We fit out kebab shops and takeaways, and our customers can't find staff to stand at the grill and carve all day. We need a bench-top doner grill that roasts the meat on a turning upright spit and carves it by itself.

1. Volume: 150 a year.
2. The spit is rated for 150 kg. Usual cones are up to 400 mm across and 600 mm high. They are to be carved from top to foot, until 100 mm across is left.
3. It must follow an uneven, sloping cone without being taught. Slices are set by hand from 1 to 8 mm, without tools. One pass down the cone takes under 5 s.
4. Heating is 16 kW at 400 V. The heat is set separately at four heights or more, and the heater moves at least 40 mm by hand as the meat shrinks.
5. Staff must be able to carve with a hand knife, with the spit turning freely.
6. It catches 5 kg of slices and keeps them warm, clear of the fat.
7. Closed up, it is at most 1,100 mm wide, 1,100 mm deep and 1,400 mm high, and 210 kg without meat.
8. Shops provide a three-phase rubber cord, 5 x 6 mm² and about 20 mm across, a separate 230 V lead with a C13 connector, and 10 mm² equipotential bonding.
9. A stop button is within reach. A hand caught by a moving part stops the drives, and nothing drops when power fails.
10. Steam, hot fat and daily washing are normal. The spit, whatever catches meat and fat, and whatever shields the heat from splashes come off without tools.
11. The maker has sheet-metal, welding, machining and assembly shops, with outside suppliers for castings, mouldings, heat treatment, glass, rubber and electronics.

The designer's answer:

**What moves, and what stands still**

The load that governs the base is the meat. With about 9 kg of spit and plate, 150 kg puts 1,560 N on the spit's bearing. Cutting is light by comparison: I allow 20 N pressing the blade on the meat.

Blade and meat must approach each other as the cone shrinks. I could move the spit, but then 159 kg travels, and the meat leaves the heater at every pass. A travelling column with its cutting arm is about 59 kg, so the same acceleration needs little more than a third of the force. The column moves, then, and the spit stays in front of the heat. The column stands at the front left and reaches across with a cranked arm.

The blade's lower edge starts 287 mm from the spit's axis. A travel of 245 mm brings it to 42 mm, which leaves 83 mm of meat across.

**Carrying 150 kg and still letting a hand turn it**

I drive the spit from below, where the weight already ends. A drive above would put motor, cables and torque on the holder arm, which otherwise only steadies the spit's tip.

A folded channel of 4 mm stainless steel 304, 130 mm wide and 40 mm high, spans from the track plate to a levelling foot. Bending reaches about 75 MPa at the notch for a tray runner, against a yield of about 205 MPa. A 30204 taper roller bearing takes the weight and a 6005 ball bearing steadies the shaft.

Bringing a solid 150 kg cylinder, 456 mm across, to 10 rpm in half a second takes 3.9 kg m² x 2.1 rad/s² = 8 N m. The 40:1 worm reducer is rated at 20 N m.

A worm can't be turned from the spit's side, so hand carving needs a release. The spit's socket sits on a centre ball and two drive balls. Turning the hub's cap a quarter lets the drive balls run 4 mm down their ramps. They stood 3.5 mm proud, so the spit then turns on the centre ball alone. Its seat sees 1,560 N on about 40 mm², or 39 MPa. Hub, cap and balls are hardened stainless steel.

**Heat on the meat**

Ten elements of 1.6 kW make the 16 kW, each with its own regulator. A flat bank of the same window width, 282 mm from the spit, would have its edges 368 mm away and see the axis at 40 degrees. I fold the bank into a V: its farthest window edges are 342 mm away, at 22 degrees on the left and 34 on the right. The left bank stands at 22 degrees and the right at 42.

Five rows in each bank give five heights of control. Behind each liner lies a 10 mm microporous board: at 400 K across it, 0.025 x 0.196 m² x 400 / 0.01 = about 200 W is lost per bank. The heater slides 55 mm on a 16 mm shaft and two legs, and a clamp collar stops it before the glass's wire loops reach the meat plate.

**Two axes with one set of parts**

Both linear axes share size 20 rails, a 16 mm ball screw, the drive housing and the nut housing. For the approach I allow 600 N: with a 5 mm lead and 90% efficiency that is 0.53 N m, from a 1.9 N m stepper. The lift at 500 N and 10 mm lead needs 0.88 N m, from a 3 N m one. These are holding torques, so the margin at 960 and 1,200 rpm needs testing.

The arm's 12 kg turns the lift screw with 0.19 N m, and a 2 N m power-off brake holds it.

At the top of the stroke the blade is 1.06 m above the approach screw. Its 20 N makes 21 N m there, or about 130 N on each of four blocks spaced 82 mm apart, and the 59 kg of column and arm adds about 145 N to each, its overhang left out. The rails are rated at 17.8 kN. Bearing life isn't the concern; squareness is, so rail seats and the column's saddle are milled after welding.

**Finding the surface**

A camera would look through steam and fat. I hang a sprung plate under the blade, where it meets the meat first. Its spring gives roughly 3 to 7 N at the plate's edge, and a sealed 12-bit sensor reads its angle.

The blade is a 140 mm disc of hardened stainless steel 420. A 125 W motor drives it directly at 3,000 rpm: 22 m/s at the rim, and 0.4 N m / 0.07 m = 5.7 N of cutting pull. Blade, bearings and motor slide together in a bronze sleeve. A hand screw moves them 1 mm a turn, for slices from 0.5 to 10 mm.

**Slices, fat and washing**

The slices land on raised floor panels in the pan, so fat runs underneath. A 500 W water bath below sends steam up through two collars to warm the panels. The pan runs on folded runners and draws out. The surround hooks on, the splash shield drops over pins, and the panes stand in wire loops. The blade guard also has two screws that need a key, because it covers an edge.

**Making 150 a year**

Pressing or casting tools would have to be shared over few machines, and the large shapes are plain walls. Nearly all of it is therefore laser-cut and folded stainless sheet, 1.2 to 2 mm for covers and trays and up to 10 mm for structure. Round parts are turned, and the drive housings are milled aluminium. Motors, reducer, bearings, elements, glass and controls are bought, but for the control board, which is our own design.

**Cables and protection**

Cables reach the column in one free loop and the arm in a second. The thickest in the loops is 7.5 mm; at its rated 6.8 diameters it needs a 51 mm bend radius. The column's loop gives 62 mm, but the arm's has its ends 101 mm apart and gives 50.5 mm, just short: they must move to at least 102 mm. The gap between column and cabinet closes to 13 mm, so a pressure-sensitive pad covers the column's back from 258 to 930 mm above the bench. Pad and stop button act on a safety relay that cuts all four drives and lets the brake close. Two switches stop the blade and the down stroke if the splash shield is raised.

**Order of building**

The base is welded and its rail seats milled. Then come spit drive, approach axis, column core, lift, arm, covers, cabinet, trays, heater and spit. The cabinet is lowered over the post, and its door opens on the electronics.

**Check against the brief**

- Volume, 150 a year: the processes suit it; not costed.
- 150 kg rating: holds by calculation, and is to be tested. At 3 mm the meat plate would see about 170 MPa if I count it as separate strips, against a yield of about 205 MPa, so it is 4 mm thick: 170 x (3/4)² = 96 MPa, for 1.2 kg more. The 4 mm disc under it sees more: with 1,520 N on its edge, 44.5 mm outside the socket, about 130 MPa. The space above the plate, 456 mm across and 808 mm high, holds only 132 litres, so 150 kg is a load rating and not a cone that fits.
- Cone 400 mm across, carved to 100: met, 456 and 83 mm.
- Top to foot: within 6 mm on a riser, to be tested; missed with the cone standing on the wide plate. The splash shield hangs 124 mm below the blade, so the stroke ends with the blade 151 mm above the plate. With the plate drawn out, or a narrower one, the blade gets down to 44 mm above the plate's level; the rest needs a hand knife. The riser on the spit, 96 mm across and so within the 100 mm that is left, holds the cone's foot 145 mm above the plate's level. The blade stops 151 - 145 = 6 mm above the foot, and 808 - 145 = 663 mm remain for a 600 mm cone. The riser stands on a square seat round the spit's bar, so the plate draws out from under it; left in, the plate catches the slices. With the riser on, the stroke must end at the lower switch even when the plate is out: further down, the blade can come to 42 mm from the axis and would strike the riser's edge, at 48 mm. Nothing senses the riser, so how the control board rules out the full stroke is to be worked out. Counted as strips, the riser's 6 mm disc sees about 64 MPa under 150 kg spread evenly, or 111 MPa with all of it on the edge. Whether a wide cone holds on the riser, and how the blade follows once the feeler is below the foot, are to be tested.
- Following the cone: to be tested.
- Slices: set from 0.5 to 10 mm without tools, where 1 to 8 mm is asked, met; their true thickness is to be tested.
- Pass under 5 s: 675 mm at 200 mm/s is 3.4 s plus acceleration, to be tested. The full stroke creeps at its end and takes about 8 s, which misses. With the cone on its riser the blade needs only the 675 mm, without the creep.
- Heating: 16 kW at 400 V, five heights (of four asked) and 55 mm of movement (of 40), met.
- Hand carving: met, though the release takes a key and a hook spanner.
- 5 kg of slices kept warm: to be tested. Clear of the fat: not shown. The panels stand above the fat in the pan, but the meat plate overhangs them by 154 mm and can drip on the slices. A rim or drain that leads its fat to the drip tray must be worked out. With the plate drawn out, a 400 mm cone on the riser itself overhangs the panels by 126 mm, so a way to keep its fat off the slices must be worked out too.
- Size 974 x 965 x 1,257 mm and 192 kg, against 1,100 x 1,100 x 1,400 mm and 210 kg: met.
- Connections: met, with an M32 gland for the cord, a C14 inlet and two M6 bonding studs.
- Safety: the stop button is met, never more than 447 mm behind the machine's front edge, and the brake holds the arm when power fails. A caught hand is sensed only at the pad behind the column and under the splash shield, so elsewhere that need is missed; the pad's response is to be tested. Under the shield it is missed too, until the switches there also stop approach and spit. Pressure-sensitive edges on the same relay must cover the other places where column and arm trap a hand; whether they give far enough while the drives stop is to be tested. The control board must open that relay when the spit's driver reports more than a safe torque, to be worked out: the driver can't do it alone, for it has no supply until the relay closes. The blade has no brake and would run down by itself, so a contactor that drops out with the relay parts the blade motor from its driver and shorts its windings; the stopping time is to be tested.
- Tool-free cleaning: met for the spit, pan, surround, panes and splash shield. The drip tray can't be lifted straight over the hub, because the heater is above its rear; tilting it out is to be tested. Resistance to steam and fat is to be tested.

**Trapped hands**

The pressure-sensitive edges, the spit's torque limit and the shield switches' stop for approach and spit aren't in the model that follows. All three protect people, and all three hold up its release.

design.py (build123d, millimetres) builds the pieces and their assembly, and ends with product, the parts list, where each made piece names the folder of its shop programs. Its other words: bodies: what moves as one, the first standing still; joins: how the copies of a body hold; joints: a tree, each at 0 in the pose drawn; stops: copies that meet at the end of a range; couples: gears, screws, belts and cables; springs: their two ends; cables: drawn only; order: each copy with the way it comes from, and how far; show: about six seconds of the product at work; slings: cloth or cord fast to two bodies; carries: the load of its use; yearly: how many are made in a year; spec: the ratings, loads, sizes and flows of such a product; drives: what moves each axis; tools: tool points with their payload; unit: two parts of one bought reducer or screw; tolerances: datums, sizes and fits that matter, by piece. Part 1 of 7:

FILE: design.py
"""Automatic doner kebab grill robot: V heater of ten elements, spit driven from below, travelling column with a cutting arm."""

import math
import re
from functools import cache

from build123d import *

# x runs right from the column's left face, y back from its front face, z up from the bench.
# Turned and milled pieces have their own origin; folded covers and plates have that of their unit (base, head, bank, wing).

X, Y, Z = Vector(1, 0, 0), Vector(0, 1, 0), Vector(0, 0, 1)
LOW, HIGH = (Align.CENTER, Align.CENTER, Align.MIN), (Align.CENTER, Align.CENTER, Align.MAX)
PITCH = {3: 0.5, 4: 0.7, 5: 0.8, 6: 1, 8: 1.25, 10: 1.5}
CLEAR = {3: 3.4, 4: 4.5, 5: 5.5, 6: 6.6, 8: 9, 10: 11}
CLINCH_HOLE = {3: 4.2, 4: 5.4, 5: 6.4}
DOWEL_HOLE, SEAT_FIT, LEAD_IN = 2.98, 0.02, 0.5  # reamed for a pressed 3 m6 dowel; a pressed bearing's seat (N7) is this much under its size
THIN, SKIN = 1.2, 1.5  # sheet gauges
BACK = 719.5  # the face that the rear covers are screwed to

# Ranges
APPROACH, LIFT, HEATER_TRAVEL, WING_SWING, FEELER_SWING = 245, 782, 55, 56, 35
# The full lift runs the blade out of the cone's foot, in front of a plate that is narrower than the cone, or once the plate is drawn out.
# Over a wider plate the stroke ends at the lower switch, with 27 under the splash shield. With the riser on it must end there too, plate or no plate, or the blade can strike the riser. Past that switch the lift creeps at 25 mm/s, and goes back up if anything raises the shield by 1.
SHORT_STROKE = 675
WING_BACK = {1: 18, -1: 0}  # so much of a wing's swing lies outward: shut, the right one stays clear of the arm and the meat plate
SLICE, SLICE_MIN, SLICE_MAX = 3.5, 0.5, 10
PLUNGER_PULL, SOCKET_LIFT, DOOR_SWING, LOCK_TURN = 7.5, 82, 167, 90

# Base
TRACK_X, TRACK_T, TRACK_Z0, TRACK_Z1 = 189.5, 10, 20, 239.5
TRACK_X1 = TRACK_X + TRACK_T
END_X0, END_X1, END_T, END_STEP = 148, 234, 10, 190
SHELF = [(208, 201), (256, 193)]  # the track cover sheds fat into the tray
BAR_W, BAR_Y0 = 40, 4
TUBE, TUBE_WALL, TUBE_Z = 30, 3, 54
RAIL_X, RAIL_Y0, CROSS_Y = 820, 267, 695
BEAM_Y0, BEAM_Y1, BEAM_TOP, BEAM_T = 265, 395, 94, 4
POST, POST_WALL, POST_TOP = 40, 4, 1100
POST_X, POST_Y = TRACK_X - POST / 2, BACK - POST / 2
RUNNER_X, RUNNER_Y0, RUNNER_FOOT, RUNNER_T = (266, 612), -11, 15, 2
RUNNER_Y1, LEDGE_W, LEDGE_H = BEAM_Y1 + 6, 8, 6  # the runners pass through both flanges of the spit beam
FOOT_H, FOOT_D, BOSS_L = 24, 50, 20
FEET = [(803, 335, BEAM_TOP - BEAM_T), (700, CROSS_Y, TUBE_Z)]

# Trays
PAN_X0, PAN_X1, PAN_Y0, PAN_Y1, PAN_Z0, PAN_Z1, PAN_BACK_Z = 256, 828, -95, 262, 62, 168, 137
BUTTON_NECK, BUTTON_HEAD, BUTTON_H, CATCH_Z, CATCH_RISE, CATCH_RUN = 10, 24, 5, 152, 2.5, 10  # buttons under the pan and the surround's bayonet catches
RIM_X0, RIM_X1, RIM_Y0, RIM_Z, RIM_LEFT_END, RIM_RIGHT_END = 157, 906, -236, 214, -22, 322
PANEL_W, PANEL_Y1, PANEL_Z = 282, 246, 142
DRIP_X0, DRIP_X1, DRIP_Y0, DRIP_Y1, DRIP_Z, DRIP_SLOPE, DRIP_SIDE, DRIP_BACK = 268, 808, 250, 705, 149, 3, 18, 8
STAY_X, STAY_TIP = (315, 743), 192
COLLAR_D, COLLAR_Z0, COLLAR_L = 66, 147, 17
WARMER_X0, WARMER_X1, WARMER_Y1, WARMER_Z0, WARMER_Z1, SEAL_RING_T = RUNNER_X[0] + 0.5, RUNNER_X[1] - 0.5, BEAM_Y0, 18, 56, 1.5
BAY_X, BAY_WINDOW, BAY_COVER, BAY_GASKET_T, BAY_GAP = 520, (56, 226), (72, 260), 3, 2  # the warmer's dry bay, the opening under it, its cover, and its gasket, free and pressed
WARMER_DRAW, LEDGE_NOSE, STOP_PIN_D, STOP_PIN_H = 180, 10, 8, 2  # two pins under the warmer meet the ledges' noses; it is lifted over them to come out
PULL_X, PULL_OUT, PULL_TOP = (304, 574), 30, PAN_Z0 - 1  # its pull lies close under the pan, and keeps the steam in
STEAM_COLLARS, STEAM_COLLAR_L = [Pos(400, y, PAN_Z0 + THIN) for y in (60, 190)], 45  # the steam rises through them, over the fat, and condenses under the floor panels

# Both linear axes share one section, measured from the ball screw
SCREW_H, SEAT_DEPTH, SPACER_T, CARRIAGE_T = 28.5, 0.5, 20, 10
RAIL_W, RAIL_H, RAIL_PITCH = 20, 17.5, 60  # profile rail, size 20
SEAT_W = RAIL_W + 0.2
BLOCK_W, BLOCK_H, BLOCK_L, BLOCK_HOLES, BLOCK_SPAN, SPACER_L = 44, 30, 77.5, (32, 36), 82, 56
BLOCK_BODY, REAR_TRIP = 50.5, 4  # a block's steel between its plastic end caps; the rear switch trips so far before the stop
BLOCK_TOP = BLOCK_H - SCREW_H - SEAT_DEPTH
CARRIAGE_FACE = BLOCK_TOP + SPACER_T
DRIVE_W, DRIVE_H, DRIVE_L, RETAINER, RETAINER_T = 60, 58, 76, 40, 3
NUT_BLOCK_W, NUT_BLOCK_L, NUT_D, NUT_CIRCLE = 52, 40, 28, 38
NEMA, NEMA_HOLES, NEMA_PILOT, NEMA_FLANGE = 56.4, 47.14, 38.1, 5  # NEMA 23 flange
TRACK_SCREW_Z, TRACK_THREAD, BUFFER_D, BUFFER_L, PILLAR_L = 127, 425, 30, 23, 35
LIFT_SCREW_X, LIFT_SHOULDER, SEAT_RUN_OUT, SEAT_CUTTER = 92, 275, 5, 5

# Column
COLUMN_W, COLUMN_D, COLUMN_Z0, COLUMN_TOP, COLUMN_BEVEL, CAP_T = 130, 170, 20, 1152, 14, 2
SPINE_T, SPINE_X1, SPINE_STEP, RIB_T, RIB_Y0, HEAD_PLATE_T = 8, 176, 250, 10, 70, 8
SPINE_Y = COLUMN_D - SKIN - SPINE_T
SPINE_TOP = COLUMN_TOP - CAP_T - HEAD_PLATE_T
SOLE_Z, SOLE_T, SADDLE_Y0, SADDLE_Z1 = 26, 10, 14, 226
SLOT_Y, SLOT_Z0, HOOK = 73, 255, [(182, COLUMN_D), (196, 108), (178, 88)]
POD_D, POD_Z0, POD_Z1, POD_FACE_Z0, POD_FACE_Z1 = 55, 607, 804, 619, 774
SCREEN_Z, SCREEN_W, SCREEN_H, SCREEN_CUT = 696, 104, 129, (93, 119)
KEYPAD_X, KEYPAD_Z0, KEYPAD_Z1, STOP_X, STOP_Z, BADGE_Z = 61, 813, 916, 36, 139, 1119
DUCT_X0, DUCT_X1, DUCT_Y1, DUCT_Z0, DUCT_Z1, DUCT_HOLE = 30, 126, 432, 24, 200, Pos(48, COLUMN_D - SKIN, 165) * Rot(-90, 0, 0)
PAD_W, PAD_T, PAD_Z0, PAD_Z1, PAD_HOLE = 162, 10, 258, 930, Pos(49, 192, DUCT_Z1)  # the safety pad on the column's back, and its lead's way into the chain cover
TIE_PLATE_T, TIE_PLATE_LIP = 2, 10  # the plates that hold the ends of the cable loop
LOOP_RUNS, LOOP_LANES, LOOP_FIXED, LOOP_MOVING = [119, 111, 104, 99, 94.5], [37, 46, 54, 61, 66], (522, 40), (400, 165)  # the approach axis' cable loop: x of its runs and lanes, y and z of its ends

# Arm
ARM_Z0, ARM_Z1, ARM_T, ARM_Y0, ARM_TUBE = 1075, 1134, 2, -50, 50
BULKHEAD_X, ARM_END_X, ARM_PLATE = 367, 635, 5
ARM_PLAN = [(BULKHEAD_X, ARM_Y0), (325, ARM_Y0), (139, 10), (139, 76), (190, 76), (BULKHEAD_X, 45)]
NECK_X, NECK_W, NECK_H, NECK_Y0, FLANGE_T, NECK_HOLE_RISE = 156, 30, 50, 30, 8, 8.5
NECK_Z, FLANGE_X0, FLANGE_Z0 = ARM_Z1 - ARM_T - NECK_H / 2, 100, 1048
FEELER_Y, FEELER_Z, FEELER_X0, FEELER_X1, FEELER_REST, FEELER_FACE, FEELER_KNEE = 15, 1098, 378, 631, 25, 11, 45
LEVER_HALF, LEVER_T, LEVER_SPRING, STOP_RADIUS = 4, 8, 21, 14
FEELER_SPRING = dict(wire=0.9, outer=8.2, active_coils=12, free_length=36, fitted_length=ARM_Z1 - ARM_T - FEELER_Z - LEVER_HALF)
PLUNGER_SPRING = dict(wire=0.8, outer=8.2, active_coils=10, free_length=30, fitted_length=23)
SHIELD_KNEE, SHIELD_Z0, SHIELD_TIP, TONGUE_W, SHIELD_LIFT = 1044, 992, 1216, 174, 3

# Head, along the blade's shaft from the blade's face (w) and square to it (v)
BLADE_D, BLADE_T, BLADE_BEVEL, BLADE_Y, BLADE_Z, HEAD_TILT = 140, 2, 12, 16.5, 1183.5, 14
HOOD_W, HOOD_TOP, HOOD_FACET, HOOD_END, HOOD_CHIN, HOOD_STEP, HOOD_KEEL = 104, 40, 22, -192, -25, -166, -62
BACK_PLATE_W, BACK_PLATE_FACE, BACK_PLATE_T, CHEEK_T, GUARD_FACE, GUARD_SILL, GUARD_TOP = 146, -12, 5, 4, 10.5, 30, 73
QUILL_D, QUILL_NOSE, QUILL_END, SLEEVE_D, SLEEVE_L = 40, -9, -85, 56, 40
COUPLING_W, COUPLING_L, SPINDLE_SPAN, SPINDLE_FLATS = -51, 25, 9, 27
TIE_L, THRUST_T, KNOB_V, POINTER_V, SCREW_PLATE_T, KNOB_GAP = 60, 5, -10, -14, 5, 1.3
THRUST_W = QUILL_END - NEMA_FLANGE - TIE_L

# Spit
SPIT_X, SPIT_Y, SPIT_BAR, SPIT_TOP = 510, 320, 12, 1098
PLATE_D, PLATE_T, PLATE_Z, DISC_D, DISC_T = 456, 4, 286, 150, 4
RISER_D, RISER_T, RISER_RISE, RISER_POST, RISER_SEAT, RISER_SEAT_T = 96, 6, 145, (19, 25), 21.6, 5  # holds the cone's foot where the short stroke reaches it
RISER_FOOT, RISER_DISC = PLATE_Z + RISER_SEAT_T, PLATE_Z + PLATE_T + RISER_RISE - RISER_T
SOCKET_D, SOCKET_Z, HUB_D, HUB_Z, HUB_H = 61, 178, 50, 147, 25
SPIGOT_D, SPIGOT_H, HUB_CAP_T, BALL_CIRCLE, BALL_PROUD, CAP_GAP, CARVE_DROP = 44, 9.5, 6.5, 36, 3.5, 0.3, 4  # inside the socket
HOUSING_H, WORM_OFFSET, REDUCER_H, REDUCER_CIRCLE, WORM_RATIO = 52, 30, 63, 65, 40
HOLDER_T, HOLDER_X0, HOLDER_X1, HOLDER_Z, HOLDER_BOSS, HOLDER_BOSS_D = 10, 158, 204, 1162, 26, 28

# Heater
HEATER_X0, HEATER_X1, HEATER_Y0, HEATER_Z0, HEATER_TOP, FLOOR_T = 244, 824, 452, 226, 1108, 3
APEX_X, APEX_Y, LEFT_ANGLE, RIGHT_ANGLE, BANK_L, BANK_MID, BANK_Z = (522, 548), 666, 22, 42, 262, 128, 671
WINDOW_W, WINDOW_H, PANE_W, PANE_H, PANE_T, LINER_T, POCKET, GASKET_T = 236, 794, 246, 804, 4, 28, 16, 2
BOARD_T, PANE_PLAY, KEEPER_LAP, PIN_L = 10, 2, 8, 7  # insulation board behind the liner, and the elements' terminal pins
ELEMENT_PITCH, RUN_PITCH, RUN_L, ELEMENT_D = 158, 24.8, 180, 11
FERRULE_D, ELEMENT_WASHER_T = 12, 0.8  # each end has a ferrule that passes both boards and is clamped to the cassette
LOOP_W, LOOP_H, LOOP_R, LOOP_WIRE = 44, 30, 8, 4
LOOP_OUT = PANE_T + PANE_PLAY + LOOP_WIRE / 2
BOX_Y0, BOX_KNEE, BOX_X1, BOX_Y1, BOX_TOP = 545, 884, 968, 671, 1102
KNOB_D, KNOB_TOP, KNOB_PITCH, KNOB_ROWS, OUTLET = 56, 956, 122, (104, 48), (113, 265)
INDEX_W, INDEX_L, INDEX_DEPTH = 0.9, 8, 0.3
SUPPLY_CORD, GLAND_D, GLAND_HEAD, GLAND_H, GLAND_THREAD, GLAND_NUT_T = 20, 32, 44, 34, 10, 5  # H07RN-F 5 G 6 in a gland M32 x 1.5
HANDLE_Y, HANDLE_Z, HANDLE_HOLES, HANDLE_PLATE_T = 497, 327, 94, 3
ROD_X, ROD_Z, ROD_D, ROD_Y0, ROD_Y1, SHOE_L, BUSH_D, BUSH_L = 222, 204, 16, 436, 705, 32, 24, 30
SHOE_Y0, STOP_COLLAR_L = 584, 13
BRACKET_X1, BRACKET_Y0, BRACKET_Z0, LEG_X, LEG_Y = 854, 488, 115, 836, (506, 701)
WING_Z0, WING_KNEE, WING_ROD, SECTOR_R, SECTOR_ANGLE = 298, 72, 8, 35, 95
WINGS = {1: ((743, 448), -56, 197), -1: ((296, 556), -126, 147)}  # hand: pivot, direction, reach

# Cabinet
CABINET_X0, CABINET_X1, CABINET_Y0, CABINET_TOP, SHELF_Z, DOOR_X = 18, TRACK_X1 + SKIN, 428, 922, 246, 3
COMB_X, COMB_Z, CABLE_WAY, SEAL_BEAD = 84, 343, 692, 4
VENT_H, VENT_PITCH, BAFFLE_W, BAFFLE_D, BAFFLE_TOP = 5, 14, 96, 13, 50  # air slots in door and knob box
PANEL_X, PANEL_T, BOARD_L, BOARD_W, BOARD_HOLES = 184.5, 5, 130, 110, (120, 100)


def sind(angle):
    return math.sin(math.radians(angle))


def cosd(angle):
    return math.cos(math.radians(angle))


def tand(angle):
    return math.tan(math.radians(angle))


def seat(x, y, z, up=Z, along=None):
    """A place whose z axis points along up."""
    return Location(Plane((x, y, z), x_dir=along, z_dir=up))


def corners(a, b):
    return [(i * a / 2, j * b / 2) for i in (-1, 1) for j in (-1, 1)]


def within(frames, places):
    return [frame * place for frame in frames for place in places]


def behind(places, depth):
    """The same places, depth further in and looking the other way: where a nut sits."""
    return [place * Pos(0, 0, -depth) * Rot(180, 0, 0) for place in places]


# Frames of the units. A drive's z runs along its screw from the fixed bearing, its y away from the rails.
TRACK_DRIVE = seat(TRACK_X - SCREW_H, TRACK_THREAD, TRACK_SCREW_Z, -Y, Z)
LIFT_DRIVE = seat(LIFT_SCREW_X, SPINE_Y - SCREW_H, LIFT_SHOULDER, Z, -X)
TRACK = dict(frame=TRACK_DRIVE, gauge=130, carriage=330, nut=330, rails=[(5, 410), (5, 410)], blocks=corners(2, 2), thread=TRACK_THREAD, lead=5, nut_l=42, motor=76)
# The lift's right rail ends over the track cover and has one block; the left one runs on down inside the column and has two
HOIST = dict(frame=LIFT_DRIVE, gauge=112, carriage=780, nut=815, rails=[(0, 864), (-84, 864)], blocks=corners(2, 2)[1:], thread=SPINE_TOP - LIFT_SHOULDER, lead=10, nut_l=57, motor=112)
AXES = (TRACK, HOIST)
DRIVES = [axis["frame"] for axis in AXES]
CARRIAGE_Y = SPINE_Y - SCREW_H - CARRIAGE_FACE - CARRIAGE_T
CARRIAGE_Z = LIFT_SHOULDER + HOIST["carriage"]
CARRIAGE_FOOT = CARRIAGE_Z - 68
HEAD = seat(SPIT_X, BLADE_Y, BLADE_Z, (0, cosd(HEAD_TILT), sind(HEAD_TILT)), -X)
SPIT = Pos(SPIT_X, SPIT_Y, 0)
WORM = seat(SPIT_X - 55, SPIT_Y + WORM_OFFSET, BEAM_TOP - BEAM_T - REDUCER_H / 2, X, Y)
MOTORS = [*[drive * Pos(0, 0, -DRIVE_L) for drive in DRIVES], WORM]
FEELER = Pos(0, FEELER_Y, FEELER_Z)
NECK, TUBE_SEAT = seat(NECK_X, CARRIAGE_Y - FLANGE_T, NECK_Z, -Y, X), seat(BULKHEAD_X + ARM_PLATE, ARM_Y0 + ARM_TUBE / 2, ARM_Z1 - ARM_TUBE / 2, X, Y)
LEFT_END = (APEX_X[0] - BANK_L * cosd(LEFT_ANGLE), APEX_Y - BANK_L * sind(LEFT_ANGLE))
RIGHT_END = (APEX_X[1] + BANK_L * cosd(RIGHT_ANGLE), APEX_Y - BANK_L * sind(RIGHT_ANGLE))
FACE_PLAN = [(HEATER_X0 + 2, LEFT_END[1]), LEFT_END, (APEX_X[0], APEX_Y), (APEX_X[1], APEX_Y), RIGHT_END, (760, HEATER_Y0), (HEATER_X1 - THIN, HEATER_Y0)]
BANKS = [seat(APEX_X[0] - BANK_MID * cosd(LEFT_ANGLE), APEX_Y - BANK_MID * sind(LEFT_ANGLE), BANK_Z, (sind(LEFT_ANGLE), -cosd(LEFT_ANGLE), 0), (cosd(LEFT_ANGLE), sind(LEFT_ANGLE), 0)),
         seat(APEX_X[1] + BANK_MID * cosd(RIGHT_ANGLE), APEX_Y - BANK_MID * sind(RIGHT_ANGLE), BANK_Z, (-sind(RIGHT_ANGLE), -cosd(RIGHT_ANGLE), 0), (cosd(RIGHT_ANGLE), -sind(RIGHT_ANGLE), 0))]
LINERS = [BANKS[0] * Rot(0, 0, 180), BANKS[1]]  # the elements' ends lie toward the apex
LINER_BACK = -THIN - LINER_T
CASSETTE_BACK = LINER_BACK - BOARD_T
STEM_L = BOARD_T + 10  # of an element, behind the liner
ELEMENT_ROWS = [Pos(0, k * ELEMENT_PITCH, 0) for k in range(-2, 3)]
ELEMENT_ENDS = [Pos(-RUN_L / 2, k * 2.5 * RUN_PITCH, 0) for k in (-1, 1)]
SLANT = Vector(BOX_X1 - BOX_KNEE, BOX_Y1 - BOX_Y0).normalized()
DIAL_FACE = seat(BOX_KNEE, BOX_Y0, 0, SLANT.cross(Z), SLANT)
KNOBS = [DIAL_FACE * Pos(KNOB_ROWS[k % 2], KNOB_TOP - k * KNOB_PITCH / 2, 0) for k in range(10)]
OUTLET_SEAT = DIAL_FACE * Pos(*OUTLET, 0)
PIVOTS = {hand: Pos(*pivot, 0) * Rot(0, 0, way) for hand, (pivot, way, _) in WINGS.items()}
DRIP = Pos(0, DRIP_Y0, DRIP_Z) * Rot(DRIP_SLOPE, 0, 0)
STOP_SEAT = seat(STOP_X, 0, STOP_Z, -Y, X)
SCREEN_SEAT = seat(COLUMN_W / 2, -POD_D, SCREEN_Z, -Y, X)
WARMER_MID = (RUNNER_Y0 + WARMER_Y1) / 2
WARMER_SEAT, LAMP_SEAT, WARMER_INLET = seat(BAY_X + THIN, WARMER_MID, 32, X, Y), seat(570, RUNNER_Y0, 36, -Y, X), seat(570, WARMER_Y1, 35, Y, X)
COUPLER, COUPLER_BRACKET_T, WARMER_PLUG = WARMER_INLET * Pos(0, 0, 34), 3, seat(560, 500, 18.5, -Y, X)
WARMER_PINS = [Pos(x + k * (LEDGE_W + LEDGE_NOSE / 2), RUNNER_Y0 + LEDGE_W + STOP_PIN_D / 2 + WARMER_DRAW, WARMER_Z0 - STOP_PIN_H) for x, k in zip(RUNNER_X, (1, -1))]
BAY_SEAT = seat(BAY_X + 1 + BAY_COVER[0] / 2, WARMER_MID, WARMER_Z0, -Z, X)
PAN_BUTTONS = [Pos(x + k * (RUNNER_FOOT + 0.5 + BUTTON_NECK / 2), BEAM_Y0 - BUTTON_HEAD / 2 - 120 * n, PAN_Z0) for x, k in zip(RUNNER_X, (1, -1)) for n in range(3)]
CATCHES = [seat(PAN_X0 + 3 - THIN, -40, CATCH_Z, -X, -Y), seat(PAN_X1 - 3 + THIN, 225, CATCH_Z, X, -Y)]
SHIELD_PINS = [Pos(SPIT_X + k * 95, ARM_Y0 + 30, ARM_Z1) for k in (-1, 1)]
SHIELD_SWITCHES, SHIELD_SWITCH_L = [Pos(SPIT_X + k * 112, ARM_Y0 + 38, ARM_Z1 - 0.3) for k in (-1, 1)], 22  # under the shield's two top flanges
HATCH_FAN, DOOR_FAN = seat(305, 6, ARM_Z0), seat(DOOR_X + SKIN, 530, 350, X, Y)
DOOR_VENTS, BOX_VENTS = [DOOR_FAN * Pos(0, rise, 0) for rise in (420, 510)], [seat(886, BACK, z, -Y, X) for z in (324, 1024)]
VENT_ROWS = [Pos(0, k * VENT_PITCH, 0) for k in (-1, 0, 1)]
LOCKS = [seat(DOOR_X, BACK - 35, z, -X, Y) for z in (300, 860)]
HINGES = [Pos(CABINET_X0 - 0.5, CABINET_Y0 - 4.5, z) for z in (300, 860)]


SOCKETS = {"supply": (-54, -36), "contactor": (-54, -18), "fan": (-54, 0), "home": (-54, 18), "column": (4, 45),
           "approach": (-27, -46), "lift": (-7, -46), "spit": (13, -46), "blade": (33, -46)}  # on the control board


def on_panel(y, z):
    return seat(PANEL_X, y, z, -X, Z)


SUPPLIES, DRIVERS = [on_panel(y, 770) for y in (478, 520)], [on_panel(y, 540) for y in (478, 526, 574, 622)]
BOARD_SEAT, DIN_SEAT, SAFETY_SEAT = on_panel(610, 790), seat(PANEL_X, 562, 370, -X, Y), seat(PANEL_X, 605, 668, -X, Y)
SWITCHES = [seat(180, PILLAR_L, 148, Y, Z), *[seat(SKIN + RIB_T, CARRIAGE_Y - 9.5, z, X, Z) for z in (CARRIAGE_FOOT - SHORT_STROKE, 1112)]]  # 2 from an approach block, 1.5 from the lift plate
REAR_SWITCH = seat(TRACK_X, TRACK_THREAD - TRACK["carriage"] + (BLOCK_SPAN + BLOCK_BODY) / 2 + APPROACH - REAR_TRIP, 30, -X, Y)  # 2 under the rear approach block, whose steel trips it at its middle
TIE_MOUNTS = [seat(SKIN + RIB_T, 81, 750, X, Y), seat(68, CARRIAGE_Y, 1090, -Y, X)]
PLUG_SEAT, PLUG_H, PLUG_LEGS = seat(88, CARRIAGE_Y, NECK_Z - NECK_HOLE_RISE, -Y, -Z), FLANGE_T + 8, (36, 14)  # the blade motor's cable parts at an angled plug
HANGER_Z, HANGER_W, HANGER_T, HANGER_LANES, TIE_HOLE = 718, 20, 3, (12, 21, 27, 32), 4  # the fixed end of the lift's cable loop
# Spring rollers pay out a band over the lift's slot as the arm goes down, and over the approach rails as the column goes back. z lies along the roller, x along the pull
BLIND_CORE = 8
BLINDS = {"Slot": dict(place=seat(NECK_X, 89, SPINE_TOP + 0.6, X, -Z), width=38, d=14, face=0.6, reach=15, end=SPINE_TOP + 0.6 - ARM_Z1 + ARM_T),
          "Track": dict(place=seat(146, 7, (SOLE_Z + SADDLE_Z1) / 2, -Z, Y), width=196, d=11, face=-7, reach=9, end=SADDLE_Y0 - 7)}


def rail_seats(axis):
    return [axis["frame"] * seat(side * axis["gauge"] / 2, -SCREW_H - SEAT_DEPTH, sum(span) / 2, Y, Z) for side, span in zip((-1, 1), axis["rails"])]


def rail_beds_at(axis):
    """Middle and length of each rail's seat: it ends just past the rail at the drive, and runs out at the other end."""
    return [(place * Pos(2 * SEAT_RUN_OUT, 0, 0), end - start + 6 * SEAT_RUN_OUT) for place, (start, end) in zip(rail_seats(axis), axis["rails"])]


def rail_holes(start, end):
    count = int((end - start - 14) // RAIL_PITCH) + 1
    return [Pos((k - (count - 1) / 2) * RAIL_PITCH, 0, RAIL_H - 8.5) for k in range(count)]


def rail_screws(axis):
    return [place * hole for place, span in zip(rail_seats(axis), axis["rails"]) for hole in rail_holes(*span)]


def spacer_seats(axis):
    return [axis["frame"] * seat(side * axis["gauge"] / 2, BLOCK_TOP, axis["carriage"] + k * BLOCK_SPAN / 2, Y, Z) for side, k in axis["blocks"]]


def block_seats(axis):
    return within(spacer_seats(axis), [Pos(0, 0, -BLOCK_H)])


def nut_seat(axis):
    return axis["frame"] * Pos(0, 0, axis["nut"] + NUT_BLOCK_L / 2)


def blind_screws(width, face, reach, **_):
    return [seat(face + SKIN, reach, k * (width / 2 - 7), X) for k in (-1, 1)]


# Where screws sit: each place is the middle of the face under the head
SINK = 5.5  # counterbore for an M5 cap screw
SPACER_SCREWS = [Pos(a, b, SPACER_T + CARRIAGE_T - SINK) for b, a in corners(*BLOCK_HOLES)]
DRIVE_SCREWS = [seat(side * 24, DRIVE_H - SCREW_H, z, Y) for side in (-1, 1) for z in (-16, -54)]
DOWEL_D, DOWEL_L = 5, 12  # half of it is pressed into the piece that carries; the other piece slides on
DOWEL_TIGHT, DOWEL_FREE = DOWEL_D - SEAT_FIT, DOWEL_D + SEAT_FIT
DRIVE_DOWELS = [seat(side * 24, -SCREW_H, -35 + side * 8, Y) for side in (-1, 1)]
RETAINER_SCREWS = [Pos(a, b, RETAINER_T) for a, b in corners(28, 28)]
MOTOR_SCREWS = [seat(a, b, -NEMA_FLANGE, -Z) for a, b in corners(NEMA_HOLES, NEMA_HOLES)]
NUT_SCREWS = [Rot(0, 0, a) * Pos(NUT_CIRCLE / 2, 0, 10) for a in (45, 135, 225, 315)]
NUT_BLOCK_SCREWS = [seat(a, CARRIAGE_FACE + CARRIAGE_T - SINK, b - NUT_BLOCK_L / 2, Y) for a, b in corners(41, 24)]
SWITCH_SCREWS, TIE_SCREWS = [Pos(k * 15, 0, 12) for k in (-1, 1)], within(TIE_MOUNTS, [Pos(0, 0, 4)])
PLUG_SCREWS = [PLUG_SEAT * Pos(-rise, 0, 4) for rise in (16, 27)]
BLIND_SCREWS = {name: within([blind["place"]], blind_screws(**blind)) for name, blind in BLINDS.items()}
PILLAR_SCREWS = behind(within(SWITCHES[:1], SWITCH_SCREWS), 12 + PILLAR_L + END_T)
END_SCREWS = [seat(TRACK_X + TRACK_T / 2, -END_T, z, -Y) for z in (51, 180)]
BUFFER_SCREW, APRON_SCREW = seat(165, -END_T, 51, -Y), seat(215, -END_T, 133, -Y)
APRON_SCREWS = [seat(TRACK_X1 + SKIN, y, 186, X) for y in (40, 220)]
STOP_ROLLS = [TRACK_DRIVE * seat(TRACK["gauge"] / 2, -SCREW_H, 5 - BUFFER_D / 2, Y), LIFT_DRIVE * seat(-HOIST["gauge"] / 2, -SCREW_H, -BUFFER_D / 2, Y)]
ROD_SCREWS = [seat(ROD_X, ROD_Y0 - 8, ROD_Z, -Y), seat(ROD_X, ROD_Y1 + 8, ROD_Z, Y)]
ROD_ENDS = [seat(0, 0, 0, -Z), Pos(0, 0, ROD_Y1 - ROD_Y0)]
SHOES = [seat(ROD_X, y, ROD_Z) for y in (SHOE_Y0 + SHOE_L / 2, ROD_Y1 - SHOE_L / 2)]
SHOE_SCREWS = [Pos(k * 13, 0, HEATER_Z0 - ROD_Z) for k in (-1, 1)]
LEG_SCREWS = [seat(LEG_X, y, HEATER_Z0) for y in LEG_Y]
BAY_HOLES = [Pos(a, b, 0) for a, b in corners(44, BAY_WINDOW[1] + 19)]
BAY_SCREWS = within([BAY_SEAT * Pos(0, 0, BAY_GAP + THIN)], BAY_HOLES)
HOUSING_SCREWS = [Rot(0, 0, a) * Pos(REDUCER_CIRCLE / 2, 0, 8) for a in (45, 135, 225, 315)]
HOLDER_SCREWS = [seat(POST_X + 4 + a, POST_Y + 2 + b, POST_TOP + 2 * HOLDER_T) for a, b in corners(15, 15)]
HOLDER_DOWELS = [Pos(POST_X + 4, POST_Y + b, POST_TOP + HOLDER_T) for b in (-13, 14)]
HUB_LOCK = Rot(0, 0, 30) * seat(0, -HUB_D / 2, HUB_H + 3.6, -Y)  # a key reaches it under the socket's skirt
HEAD_PLATE_SCREWS = [seat(x, y, COLUMN_TOP - CAP_T - 4.5) for x, y in [(x, SPINE_Y + 3.5) for x in (62, 120, 168)] + [(7.5, y) for y in (82, 110)]]
RIB_SCREWS = [seat(7, SPINE_Y + SPINE_T, SPINE_STEP + 100 * k, Y) for k in range(9)]
RIB_FOOT_SCREWS = [seat(SKIN + RIB_T / 2 + 0.5, y, SOLE_Z, -Z) for y in (85, 125)]
CAP_SCREWS = [seat(x, y, COLUMN_TOP) for x, y in ((28, 11), (112, 11), (12, 32), (12, 125), (42, 155), (135, 155), (180, 122))]
CAP_BOLTS = [seat(120, y, COLUMN_TOP) for y in (30, 76)]
SHELL_SCREWS = [*[seat(x, 0, SOLE_Z + SOLE_T / 2, -Y) for x in (41, 112)], *[seat(0, 148, z, -X) for z in (60, 410, 760, 1110)]]
STRIP_SCREWS = [seat(COLUMN_W, SLOT_Y - 10, z, X) for z in (269, 684, 1099)]
COLUMN_BACK_SCREWS = [seat(x, COLUMN_D, z, Y) for x in (12, 168) for z in (320, 720, 1120)]
DUCT_SCREWS = [*[seat(x, COLUMN_D + SKIN, DUCT_Z1 + 12, Y) for x in (50, 110)], *[seat(DUCT_X0 - 15, COLUMN_D + SKIN, z, Y) for z in (60, 170)]]
POD_SCREWS = [seat(x, -13, z, up) for z, up in ((POD_Z1, Z), (POD_Z0, -Z)) for x in (24, 106)]
CLAMP_SCREWS = [seat(k * 39, 0, -44, -Z) for k in (-1, 1)]
NECK_SCREWS = [seat(x, CARRIAGE_Y - FLANGE_T, z, -Y) for x, z in ((130, 1126), (130, 1089), (110, 1088), (148, 1066), (164, 1066))]
NECK_DOWELS = [seat(x, CARRIAGE_Y, z, -Y) for x, z in ((108, 1124), (135, 1058))]
HATCH_SCREWS = [seat(x, y, ARM_Z0 - SKIN, -Z) for x, y in ((273, -14), (273, 28), (345, -29), (345, 41))]
HATCH_FAN_SCREWS = [HATCH_FAN * seat(a, b, -SKIN, -Z) for a, b in corners(32, 32)]
DOOR_FAN_SCREWS = [DOOR_FAN * seat(a, b, -SKIN, -Z) for a, b in corners(105, 105)]
SENSOR_SCREWS = [seat(BULKHEAD_X + ARM_PLATE, FEELER_Y, FEELER_Z + k * 14, X) for k in (-1, 1)]
STOP_SLANT = math.degrees(math.asin((LEVER_HALF + 1.5) / STOP_RADIUS))
LEVER_STOPS = [seat(BULKHEAD_X + ARM_PLATE, FEELER_Y - STOP_RADIUS * cosd(a), FEELER_Z + STOP_RADIUS * sind(a), -X) for a in (-STOP_SLANT, FEELER_SWING + STOP_SLANT)]
LEVER_X = BULKHEAD_X - 0.2 - LEVER_T / 2
SPRING_SEAT = seat(LEVER_X, FEELER_Y - LEVER_SPRING, FEELER_Z + LEVER_HALF)
SLEEVE_SCREWS = [Rot(0, 0, a) * Pos(24, 0, BACK_PLATE_FACE) for a in (45, 135, 225, 315)]
THRUST_SCREWS = [seat(a, b, THRUST_W - THRUST_T, -Z) for a, b in corners(NEMA_HOLES, NEMA_HOLES)]
CHEEK_U = HOOD_W / 2 - THIN - 0.1
THRUST_U = CHEEK_U - CHEEK_T - 0.6
POINTERS = [seat(k * THRUST_U, POINTER_V, THRUST_W - THRUST_T / 2, X * k) for k in (-1, 1)]
HOOD_SCREWS = [seat(k * HOOD_W / 2, -5, -45, X * k) for k in (-1, 1)]
HOOD_END_SCREWS = [seat(k * 19, -14, HOOD_END, -Z) for k in (-1, 1)]
GUARD_U = BACK_PLATE_W / 2 + SKIN + 0.1
THUMB_SCREWS, GUARD_SCREWS = ([seat(k * GUARD_U, v, -27, X * k) for k in (-1, 1)] for v in (47, -22))
CASSETTE_SCREWS, CASSETTE_STUDS = ([Pos(k * 45, end * (PANE_H / 2 + 15), 0) for k in (-1, 1)] for end in (-1, 1))
KEEPER_TOP, LOOP_SEATS = HEATER_TOP - BANK_Z, within(BANKS, [Pos(0, -PANE_H / 2 - LOOP_WIRE / 2, 0)])
KEEPER_SCREWS = [seat(k * 60, KEEPER_TOP + THIN, -12, Y) for k in (-1, 1)]
DIAL_SCREWS, INDEXES = [Pos(k * 14, 0, 0) for k in (-1, 1)], within(KNOBS, [Pos(0, KNOB_D / 2 + 2 + INDEX_L / 2, 0)])
OUTLET_SCREWS = [Pos(a, b, 4) for a, b in corners(38, 38)]
HANDLE_SCREWS = [seat(HEATER_X1 - THIN - HANDLE_PLATE_T, HANDLE_Y, HANDLE_Z + k * HANDLE_HOLES / 2, -X) for k in (-1, 1)]
HEATER_BACK_SCREWS = [seat(x, BACK + THIN, z, Y) for x in (HEATER_X0 + 13, HEATER_X1 - 13) for z in (270, 667, 1064)]
BOX_BACK_SCREWS = [seat(BOX_X1 - 13, BACK + THIN, z, Y) for z in (270, 667, 1064)]
BOX_LID_SCREWS = [seat(x, BACK - 12, BOX_TOP) for x in (858, 900, 938)]
SECTOR_SCREWS = [PIVOTS[hand] * Rot(0, 0, hand * (SECTOR_ANGLE + WING_BACK[hand])) * Pos(SECTOR_R, 0, HEATER_TOP + 2.6) for hand in WINGS]
TERMINAL_SEAT, FUSE_SEAT, CUT_OUT_SEAT, NEUTRAL_SEAT = (seat(HEATER_X1, y, z, X, Y) for y, z in ((668, 290), (668, 458), (600, 345), (668, 592)))
TERMINAL_SCREWS = within([TERMINAL_SEAT, FUSE_SEAT, CUT_OUT_SEAT, NEUTRAL_SEAT], [seat(k * 38, 0, -THIN, -Z) for k in (-1, 1)])
GLAND_SEAT, INLET_SEAT, JUNCTION_SEAT = seat(900, 694, HEATER_Z0), seat(70, BACK + SKIN, 440, Y, X), seat(SKIN + RIB_T, 84, 222, X, Z)
RCD_SEAT, RCD_CUT, RCD_DEEP = seat(922, BACK + THIN, 432, Y, Z), (66, 32), 42  # the outlet's residual current breaker
RCD_SCREWS = [RCD_SEAT * Pos(k * 39, 0, 1) for k in (-1, 1)]
INLET_SCREWS = [INLET_SEAT * Pos(k * 20, 0, 1) for k in (-1, 1)]
JUNCTION_SCREWS = [JUNCTION_SEAT * Pos(k * 48, 0, 12) for k in (-1, 1)]
BOND = seat(0, -2 * ELEMENT_PITCH, CASSETTE_BACK, -Z, X)
BONDS = within(BANKS, [BOND])
EARTHS = {"cabinet": seat(130, BACK + SKIN, 400, -Y, -X), "heater": seat(HEATER_X1 - THIN, 590, 262, X, Y), "warmer": seat(BAY_X, 205, 38, X, -Y),
          "strap": seat(45, CABINET_Y0, 640, Y, -Z), "door": seat(DOOR_X, 462, 480, X, Z), "left bank": BONDS[0], "right bank": BONDS[1]}
EARTH_FACES, WASHER_T, LUG_T = [stud * Pos(0, 0, SKIN if name in ("cabinet", "strap", "door") else THIN) for name, stud in EARTHS.items()], 0.5, 1.6
# Equipotential terminals for 10 mm2 (EN 60335-2-38): one on the frame, and one on the heater, which rolls on it
BONDING_SEATS, BONDING_L, BONDING_WASHER_T = [seat(780, CROSS_Y + TUBE / 2, TUBE_Z + TUBE / 2, Y), seat(940, 705, HEATER_Z0 - FLOOR_T, -Z)], 12, 0.7
CABINET_SCREWS = [*[seat(CABINET_X1, y, 231, X) for y in (470, 570, 670)], *[seat(POST_X, BACK + SKIN, z, Y) for z in (120, 500, 880)]]
PANEL_SCREWS = [seat(CABINET_X1, y, z, X) for y in (455, 664) for z in (290, 630, 890)]
SUPPLY_SCREWS, DRIVER_SCREWS = ([Pos(k * reach, 0, 2) for k in (-1, 1)] for reach in (114, 65))
DIN_L, SAFETY_L = 208, 134
DIN_SCREWS, SAFETY_SCREWS = ([Pos(k * (length / 2 - 8), 0, 1) for k in (-1, 1)] for length in (DIN_L, SAFETY_L))
BOARD_POSTS = [Pos(a, b, 0) for a, b in corners(*BOARD_HOLES)]
GROMMETS = {"Neck grommet": (12, 9, 3), "Head grommet": (12, 9, 2), "Screen grommet": (20, 15, 3), "Duct grommet": (8, 5, SKIN),
            "Track grommet": (24, 20, TRACK_T), "Spine grommet": (32, 26, SPINE_T)}  # hole, bore, wall
NECK_HOLES = [seat(NECK_X - NECK_W / 2, CARRIAGE_Y - PLUG_H, NECK_Z + k * NECK_HOLE_RISE, -X) for k in (-1, 1)]
HEAD_HOLE, SCREEN_HOLE = seat(SPIT_X, ARM_Y0, ARM_Z1 - 15, -Y), seat(COLUMN_W / 2, -SKIN, SCREEN_Z - 73, -Y)
TRACK_HOLE = seat(TRACK_X1, 630, 42, X)
SHELF_WINDOW, LEAD_WINDOWS = Pos(87, CABLE_WAY, SHELF_Z + SKIN), [seat(HEATER_X1, 690, BANK_Z + k * ELEMENT_PITCH, X, Y) for k in range(-2, 3)]
EDGINGS = {"Shelf edging": (110, 48, 6, SKIN), "Lead edging": (30, 50, 10, THIN)}  # an opening's width, height and corner radius; wall
COMB_SCREWS = [seat(COMB_X + a, CABINET_Y0, COMB_Z + b, -Y) for a, b in corners(30, 30)]


def holes(places, d, depth=14, start=0):
    """Round holes that begin start below each place."""
    with Locations(*[place * Pos(0, 0, -start) for place in places]):
        Cylinder(d / 2, depth, align=HIGH, mode=Mode.SUBTRACT)


def blind_taps(places, d, start, depth):
    """Threads at their major diameter, with the tap drill's run-out below."""
    holes(places, d, depth, start)
    holes(places, d - PITCH[d], 2.5 * PITCH[d], start + depth)


def lead_ins(places, d):
    """A chamfer at the mouth of each bore."""
    with Locations(*places):
        Cone(d / 2, d / 2 + LEAD_IN, LEAD_IN, align=HIGH, mode=Mode.SUBTRACT)


def dowel_seats(places, depth=14):
    """Reamed for pressed dowels, in the piece under each place."""
    holes(places, DOWEL_TIGHT, depth)


def dowel_holes(places, depth=14):
    """Reamed to slide on the dowels, in the piece over each place."""
    holes(behind(places, 0), DOWEL_FREE, depth)
    lead_ins(behind(places, 0), DOWEL_FREE)


def counterbores(places, d):
    holes(places, CLEAR[d])
    holes(places, {4: 8, 5: 9.5}[d], 10, -10)


def block(x0, x1, y0, y1, z0, z1, mode=Mode.ADD):
    with Locations((x0, y0, z0)):
        Box(x1 - x0, y1 - y0, z1 - z0, align=Align.MIN, mode=mode)


def barrel(d, z0, z1, mode=Mode.ADD, at=Pos()):
    with Locations(at * Pos(0, 0, z0)):
        Cylinder(d / 2, z1 - z0, align=LOW, mode=mode)


def outline(points, plane=Plane.XY, radius=0):
    """A closed sketch through points; a third number, or radius, rounds a corner."""
    with BuildSketch(plane) as sketch:
        with BuildLine():
            Polyline(*[p[:2] for p in points], close=True)
        make_face()
        for p in points:
            if size := p[2] if len(p) > 2 else radius:
                fillet(sketch.vertices().sort_by_distance((*p[:2], 0))[0], size)
    return sketch.sketch


def slab(points, plane, thickness, radius=0, mode=Mode.ADD):
    extrude(outline(points, plane, radius), thickness, dir=plane.z_dir, mode=mode)


def window(places, width, height, radius, depth=6):
    """Openings with round corners through a wall at each place."""
    with BuildSketch(*[Plane(place) for place in places]) as sketch:
        RectangleRounded(width, height, radius) if 2 * radius < min(width, height) else SlotOverall(max(width, height), 2 * radius, rotation=90 * (height > width))
    for face in sketch.sketch.faces():
        extrude(face, depth, both=True, mode=Mode.SUBTRACT)


def turned(*profile):
    """Revolves a profile of (diameter, z) about z."""
    revolve(outline([(d / 2, z) for d, z in profile], Plane.XZ), Axis.Z)


def side_plane(x):
    return Plane.YZ.offset(x)


def front_plane(y):
    """x and z as in the front view; the thickness grows toward the viewer."""
    return Plane.XZ.offset(-y)


def upright(plan, z0, z1):
    """Panels that stand on the lines of a plan."""
    return [[(*a, z0), (*b, z0), (*b, z1), (*a, z1)] for a, b in zip(plan, plan[1:])]


def lengthwise(section, y0, y1):
    return [[(a[0], y0, a[1]), (b[0], y0, b[1]), (b[0], y1, b[1]), (a[0], y1, a[1])] for a, b in zip(section, section[1:])]


def crosswise(section, x0, x1):
    return [[(x0, *a), (x0, *b), (x1, *b), (x1, *a)] for a, b in zip(section, section[1:])]

def folded(t, inward, *panels):
    """Sheet of thickness t, bent to an inside radius of t wherever two panels share an edge, with reliefs where a flange ends inside the blank.
    The panels' corners lie on one face of the sheet; inward points from the first panel into the metal."""
    rings = [[Vector(p) for p in panel] for panel in panels]
    sides = lambda ring: list(zip(ring, ring[1:] + ring[:1]))
    normal = lambda ring: sum((a.cross(b) for a, b in sides(ring)), Vector()).normalized()
    if normal(rings[0]).dot(inward) < 0:
        rings[0].reverse()
    bends, reached = [], [0]
    for i in reached:
        for j in [k for k in range(len(rings)) if k not in reached]:
            for (a, b), (c, d) in [(p, q) for p in sides(rings[i]) for q in sides(rings[j])]:
                way = (b - a).normalized()
                spans = [(0, (b - a).length), sorted((p - a).dot(way) for p in (c, d))]
                if j not in reached and all((p - a).cross(way).length < 1e-4 for p in (c, d)) and min(s[1] for s in spans) - max(s[0] for s in spans) > t:
                    if (d - c).dot(way) > 0:
                        rings[j].reverse()
                    reached.append(j)
                    bends.append((i, j, a, way, spans))
    faces, arcs = [Face(Wire.make_polygon(ring)) for ring in rings], []
    for i, j, a, way, spans in bends:
        into = [normal(rings[i]).cross(way), way.cross(normal(rings[j]))]
        angle, hollow = 180 - into[0].get_angle(into[1]), into[1].dot(normal(rings[i])) > 0
        setback = (2 * t if hollow else t) * tand(angle / 2)
        lo, hi = max(s[0] for s in spans), min(s[1] for s in spans)
        for k, away, span in zip((i, j), into, spans):
            strip = lambda s0, s1, deep: Face(Wire.make_polygon([a + way * s + away * h for s, h in ((s0, -0.01), (s1, -0.01), (s1, deep), (s0, deep))]))
            cuts = [strip(lo, hi, setback)]
            for end, own, out in ((lo, span[0], -1), (hi, span[1], 1)):
                inside = abs(own - end) > 4 * t
                cuts.append(strip(end, end + out * (1.5 * t if inside else abs(own - end) + 2.5 * setback), setback + t * inside))
            faces[k] = max(ShapeList(faces[k].cut(*cuts).faces()), key=lambda f: f.area)
        arcs.append((i, j, a, way, into, angle, hollow, setback, lo, hi))
    with BuildPart() as sheet:
        solids = [Solid.extrude(face, normal(ring) * t) for face, ring in zip(faces, rings)]
        for i, j, a, way, into, angle, hollow, setback, lo, hi in arcs:
            for k, away in zip((i, j), into):
                on_line = [(Vector(v) - a).dot(way) for v in faces[k].vertices() if abs((Vector(v) - a).dot(away) - setback) < 1e-4]
                lo, hi = max(lo, min(on_line)), min(hi, max(on_line))
            start, up = a + into[0] * setback, normal(rings[i])
            section = Face(Wire.make_polygon([start + way * s + up * h for s, h in ((lo, 0), (hi, 0), (hi, t), (lo, t))]))
            solids.append(Solid.revolve(section, angle, Axis(start + up * (2 * t if hollow else -t), way if not hollow else -way)))
        add(solids[0].fuse(*solids[1:]))
    return sheet.part


def box_tube(width, height, wall, length):
    """Stock hollow section along z."""
    with BuildPart() as tube:
        with BuildSketch():
            RectangleRounded(width, height, 1.5 * wall)
            RectangleRounded(width - 2 * wall, height - 2 * wall, 0.5 * wall, mode=Mode.SUBTRACT)
        extrude(amount=length)
    return tube.part


def ring(bore, outside, length):
    with BuildPart() as piece:
        barrel(outside, 0, length)
        if bore:
            barrel(bore, 0, length, Mode.SUBTRACT)
    return piece.part


# Base

def make_base_bar():
    with BuildPart() as bar:
        Box(BAR_W, BACK - BAR_Y0, TRACK_Z0, align=Align.MIN)
    return bar.part


def rail_beds(axis):
    """Seats and tapped holes for an axis' rails, its drive block and its stop; all but the drive block's threads are cut after welding."""
    for place, length in rail_beds_at(axis):
        with BuildSketch(Plane(place)) as bed:
            RectangleRounded(length, SEAT_W, SEAT_CUTTER / 2)
        extrude(bed.sketch, 2 * SEAT_DEPTH, dir=Plane(axis["frame"]).y_dir, mode=Mode.SUBTRACT)
    holes(rail_screws(axis), 5, 20)
    holes(within([axis["frame"]], DRIVE_SCREWS), 5, 12, DRIVE_H)
    dowel_seats(within([axis["frame"]], DRIVE_DOWELS))
    holes([STOP_ROLLS[AXES.index(axis)]], 10)


def make_track_plate():
    with BuildPart() as plate:
        block(TRACK_X, TRACK_X1, 0, BACK, TRACK_Z0, TRACK_Z1)
        rail_beds(TRACK)
        holes(APRON_SCREWS + CABINET_SCREWS[:3], 4)
        holes(within([REAR_SWITCH], SWITCH_SCREWS), 4, 24)
        holes([TRACK_HOLE], 24)  # the spit motor's cables
        blind_taps(END_SCREWS, 5, END_T, 12)
    return plate.part


def make_track_end():
    with BuildPart() as plate:
        nose = [(x, SHELF[0][1] - (x - SHELF[0][0]) / 6 - SKIN * math.hypot(1, 1 / 6)) for x in (END_X1, END_X1 - 14)]  # carries the track cover
        slab([(END_X0, 18), (END_X1, 18), *nose, (END_X1 - 14, END_STEP), (TRACK_X1 - 1, END_STEP, 2), (TRACK_X1 - 1, TRACK_Z1), (END_X0, TRACK_Z1)], front_plane(0), END_T)
        holes(END_SCREWS, CLEAR[5])
        holes([BUFFER_SCREW, APRON_SCREW, *PILLAR_SCREWS], CLEAR[4])
        blind_taps(BLIND_SCREWS["Track"], 3, SKIN, 6)
        barrel(19, TRACK_THREAD, TRACK_THREAD + 7.5, Mode.SUBTRACT, TRACK_DRIVE)  # bearing 6800
        lead_ins(behind([TRACK_DRIVE * Pos(0, 0, TRACK_THREAD)], 0), 19)
    return plate.part


def make_track_apron():
    top, y1 = 176, BEAM_Y0 - 3
    with BuildPart() as apron:
        add(folded(SKIN, -X, *lengthwise([(END_X1, TRACK_Z0), (END_X1, top), (TRACK_X1 + SKIN, top), (TRACK_X1 + SKIN, top + 18)], 0, y1),
                   [(END_X1, 0, 110), (END_X1, 0, 156), (TRACK_X1 + 6, 0, 156), (TRACK_X1 + 6, 0, 110)]))
        holes(APRON_SCREWS, CLEAR[4])
        holes([APRON_SCREW], CLINCH_HOLE[4])
    return apron.part


def make_track_cover():
    top, x0, x1, y0, y1 = TRACK_Z1 + SKIN, END_X0 - 5, CABINET_X1 + 1, -END_T - 3, CABINET_Y0 - 2
    (a, high), (b, low) = SHELF
    with BuildPart() as cover:
        add(folded(SKIN, X, *lengthwise([(x0, top - 12), (x0, top), (x1, top)], y0, y1),
                   [(x1, y0, top), (x1, y1, top), (x1, y1, 218), (x1, 325, 218), (x1, 325, 202), (x1, y0, 202)],
                   [(x1, y0, 202), (x1, 325, 202), (a, 325, high), (a, y1 - 8, high), (b, y1 - 8, low), (b, y0, low)],
                   *lengthwise([(b, low), (b + 7, 182)], y0, y1 - 8)))
    return cover.part


def make_post():
    with BuildPart() as post:
        add(box_tube(POST, POST, POST_WALL, POST_TOP - TRACK_Z0))
        holes([seat(0, POST / 2, place.position.Z - TRACK_Z0, Y) for place in CABINET_SCREWS[3:]], 4, POST_WALL + 1)
    return post.part


def make_post_cap():  # flush with the post: the cabinet's roof passes over it
    with BuildPart() as cap:
        with BuildSketch(Plane((POST_X, POST_Y, POST_TOP))):
            RectangleRounded(POST, POST, 1.5 * POST_WALL)
        extrude(amount=HOLDER_T)
        holes(HOLDER_SCREWS, 6, 20)
        dowel_seats(HOLDER_DOWELS)
    return cap.part


def make_spit_beam():
    with BuildPart() as beam:
        add(folded(BEAM_T, Y, *crosswise([(BEAM_Y0, TUBE_Z), (BEAM_Y0, BEAM_TOP), (BEAM_Y1, BEAM_TOP), (BEAM_Y1, TUBE_Z)], TRACK_X1, RAIL_X)))
        holes([SPIT * Pos(0, 0, BEAM_TOP)], 44.2)
        holes(within([SPIT * Pos(0, 0, BEAM_TOP)], HOUSING_SCREWS), CLEAR[6])
        for x, k in zip(RUNNER_X, (1, -1)):
            block(*sorted((x - k * (RUNNER_T + 0.2), x + k * (RUNNER_FOOT + 0.2))), BEAM_Y0, BEAM_Y1, TUBE_Z, PAN_Z0, Mode.SUBTRACT)
    return beam.part


def make_cross_tube():
    with BuildPart() as tube:
        add(box_tube(TUBE, TUBE, TUBE_WALL, RAIL_X - TRACK_X1))
        holes([seat(0, TUBE / 2, FEET[1][0] - TRACK_X1, Y)], CLEAR[10], TUBE)
    return tube.part


def make_heater_rail():
    return box_tube(TUBE, TUBE, TUBE_WALL, BACK - RAIL_Y0)


def make_rail_cap():
    with BuildPart() as cap:
        slab([(0, 0), (TUBE, 0), (TUBE, TUBE), (TUBE - 10, TUBE + 8), (0, TUBE + 8)], Plane.XY, 2, 2)
    return cap.part


def make_runner():
    half = (RUNNER_Y1 - RUNNER_Y0) / 2
    return folded(RUNNER_T, Z, *lengthwise([(-RUNNER_FOOT, 0), (0, 0), (0, PAN_Z0 - RUNNER_T), (RUNNER_FOOT, PAN_Z0 - RUNNER_T)], -half, half))


def make_drawer_ledge():  # the warmer slides on it
    y0, y1, nose = RUNNER_Y0, WARMER_Y1 - 12, LEDGE_W + LEDGE_NOSE
    with BuildPart() as ledge:
        slab([(0, y0), (nose, y0, 2), (nose, y0 + LEDGE_W), (LEDGE_W, y0 + LEDGE_W), (LEDGE_W, y1), (0, y1)], Plane.XY.offset(-LEDGE_H / 2), LEDGE_H)
    return ledge.part


def make_coupler_bracket():
    web = RUNNER_X[1] - COUPLER.position.X
    with BuildPart() as bracket:
        slab([(-16, -16, 4), (web, -16), (web, 16), (-16, 16, 4)], Plane.XY, COUPLER_BRACKET_T)
        holes([Pos(0, 0, COUPLER_BRACKET_T)], 16.5)
    return bracket.part


def make_drip_stay():  # its tip stands behind the drip tray
    under = lambda y: DRIP_Z + (y - DRIP_Y0) * tand(DRIP_SLOPE) - THIN / cosd(DRIP_SLOPE)
    y0, y1, low, tip = BEAM_Y0 + 12, DRIP_Y1 - 5, TUBE_Z + TUBE, DRIP_Y1 + 2
    with BuildPart() as stay:
        slab([(y0, BEAM_TOP), (BEAM_Y1 - 12, BEAM_TOP), (BEAM_Y1 + 20, 125, 10), (y1 - 45, 135, 10), (y1 - 16, low), (y1, low), (tip + 8, 160), (tip + 8, STAY_TIP, 3), (tip, STAY_TIP, 3), (tip, under(tip)), (y0, under(y0))], Plane.YZ, 2)
    return stay.part


def tie_plate(x0, x1, y, z, width):
    """A strip under the approach axis' cable loop, slotted for cable ties; the edges that the cables cross are folded away from them."""
    front, rear, top = y - width / 2, y + width / 2, z - 4
    with BuildPart() as plate:
        add(folded(TIE_PLATE_T, Y, *crosswise([(front, top - TIE_PLATE_LIP), (front, top), (rear, top), (rear, top - TIE_PLATE_LIP)], x0, x1)))
        window([seat(x, y, top, Z, Y) for x in (LOOP_LANES[0] + 4, LOOP_LANES[-1] + 6, 88, LOOP_RUNS[0] + 7) if x < x1], 8, 4, 2)
    return plate.part


def make_cable_strap():
    return tie_plate(DUCT_X0 + 4, TRACK_X, LOOP_FIXED[0] - 8, LOOP_FIXED[1], 40)


def make_cable_bridge():
    return tie_plate(DUCT_X0 + SKIN, DUCT_X1 - SKIN, LOOP_MOVING[0] - 8, LOOP_MOVING[1], 28)
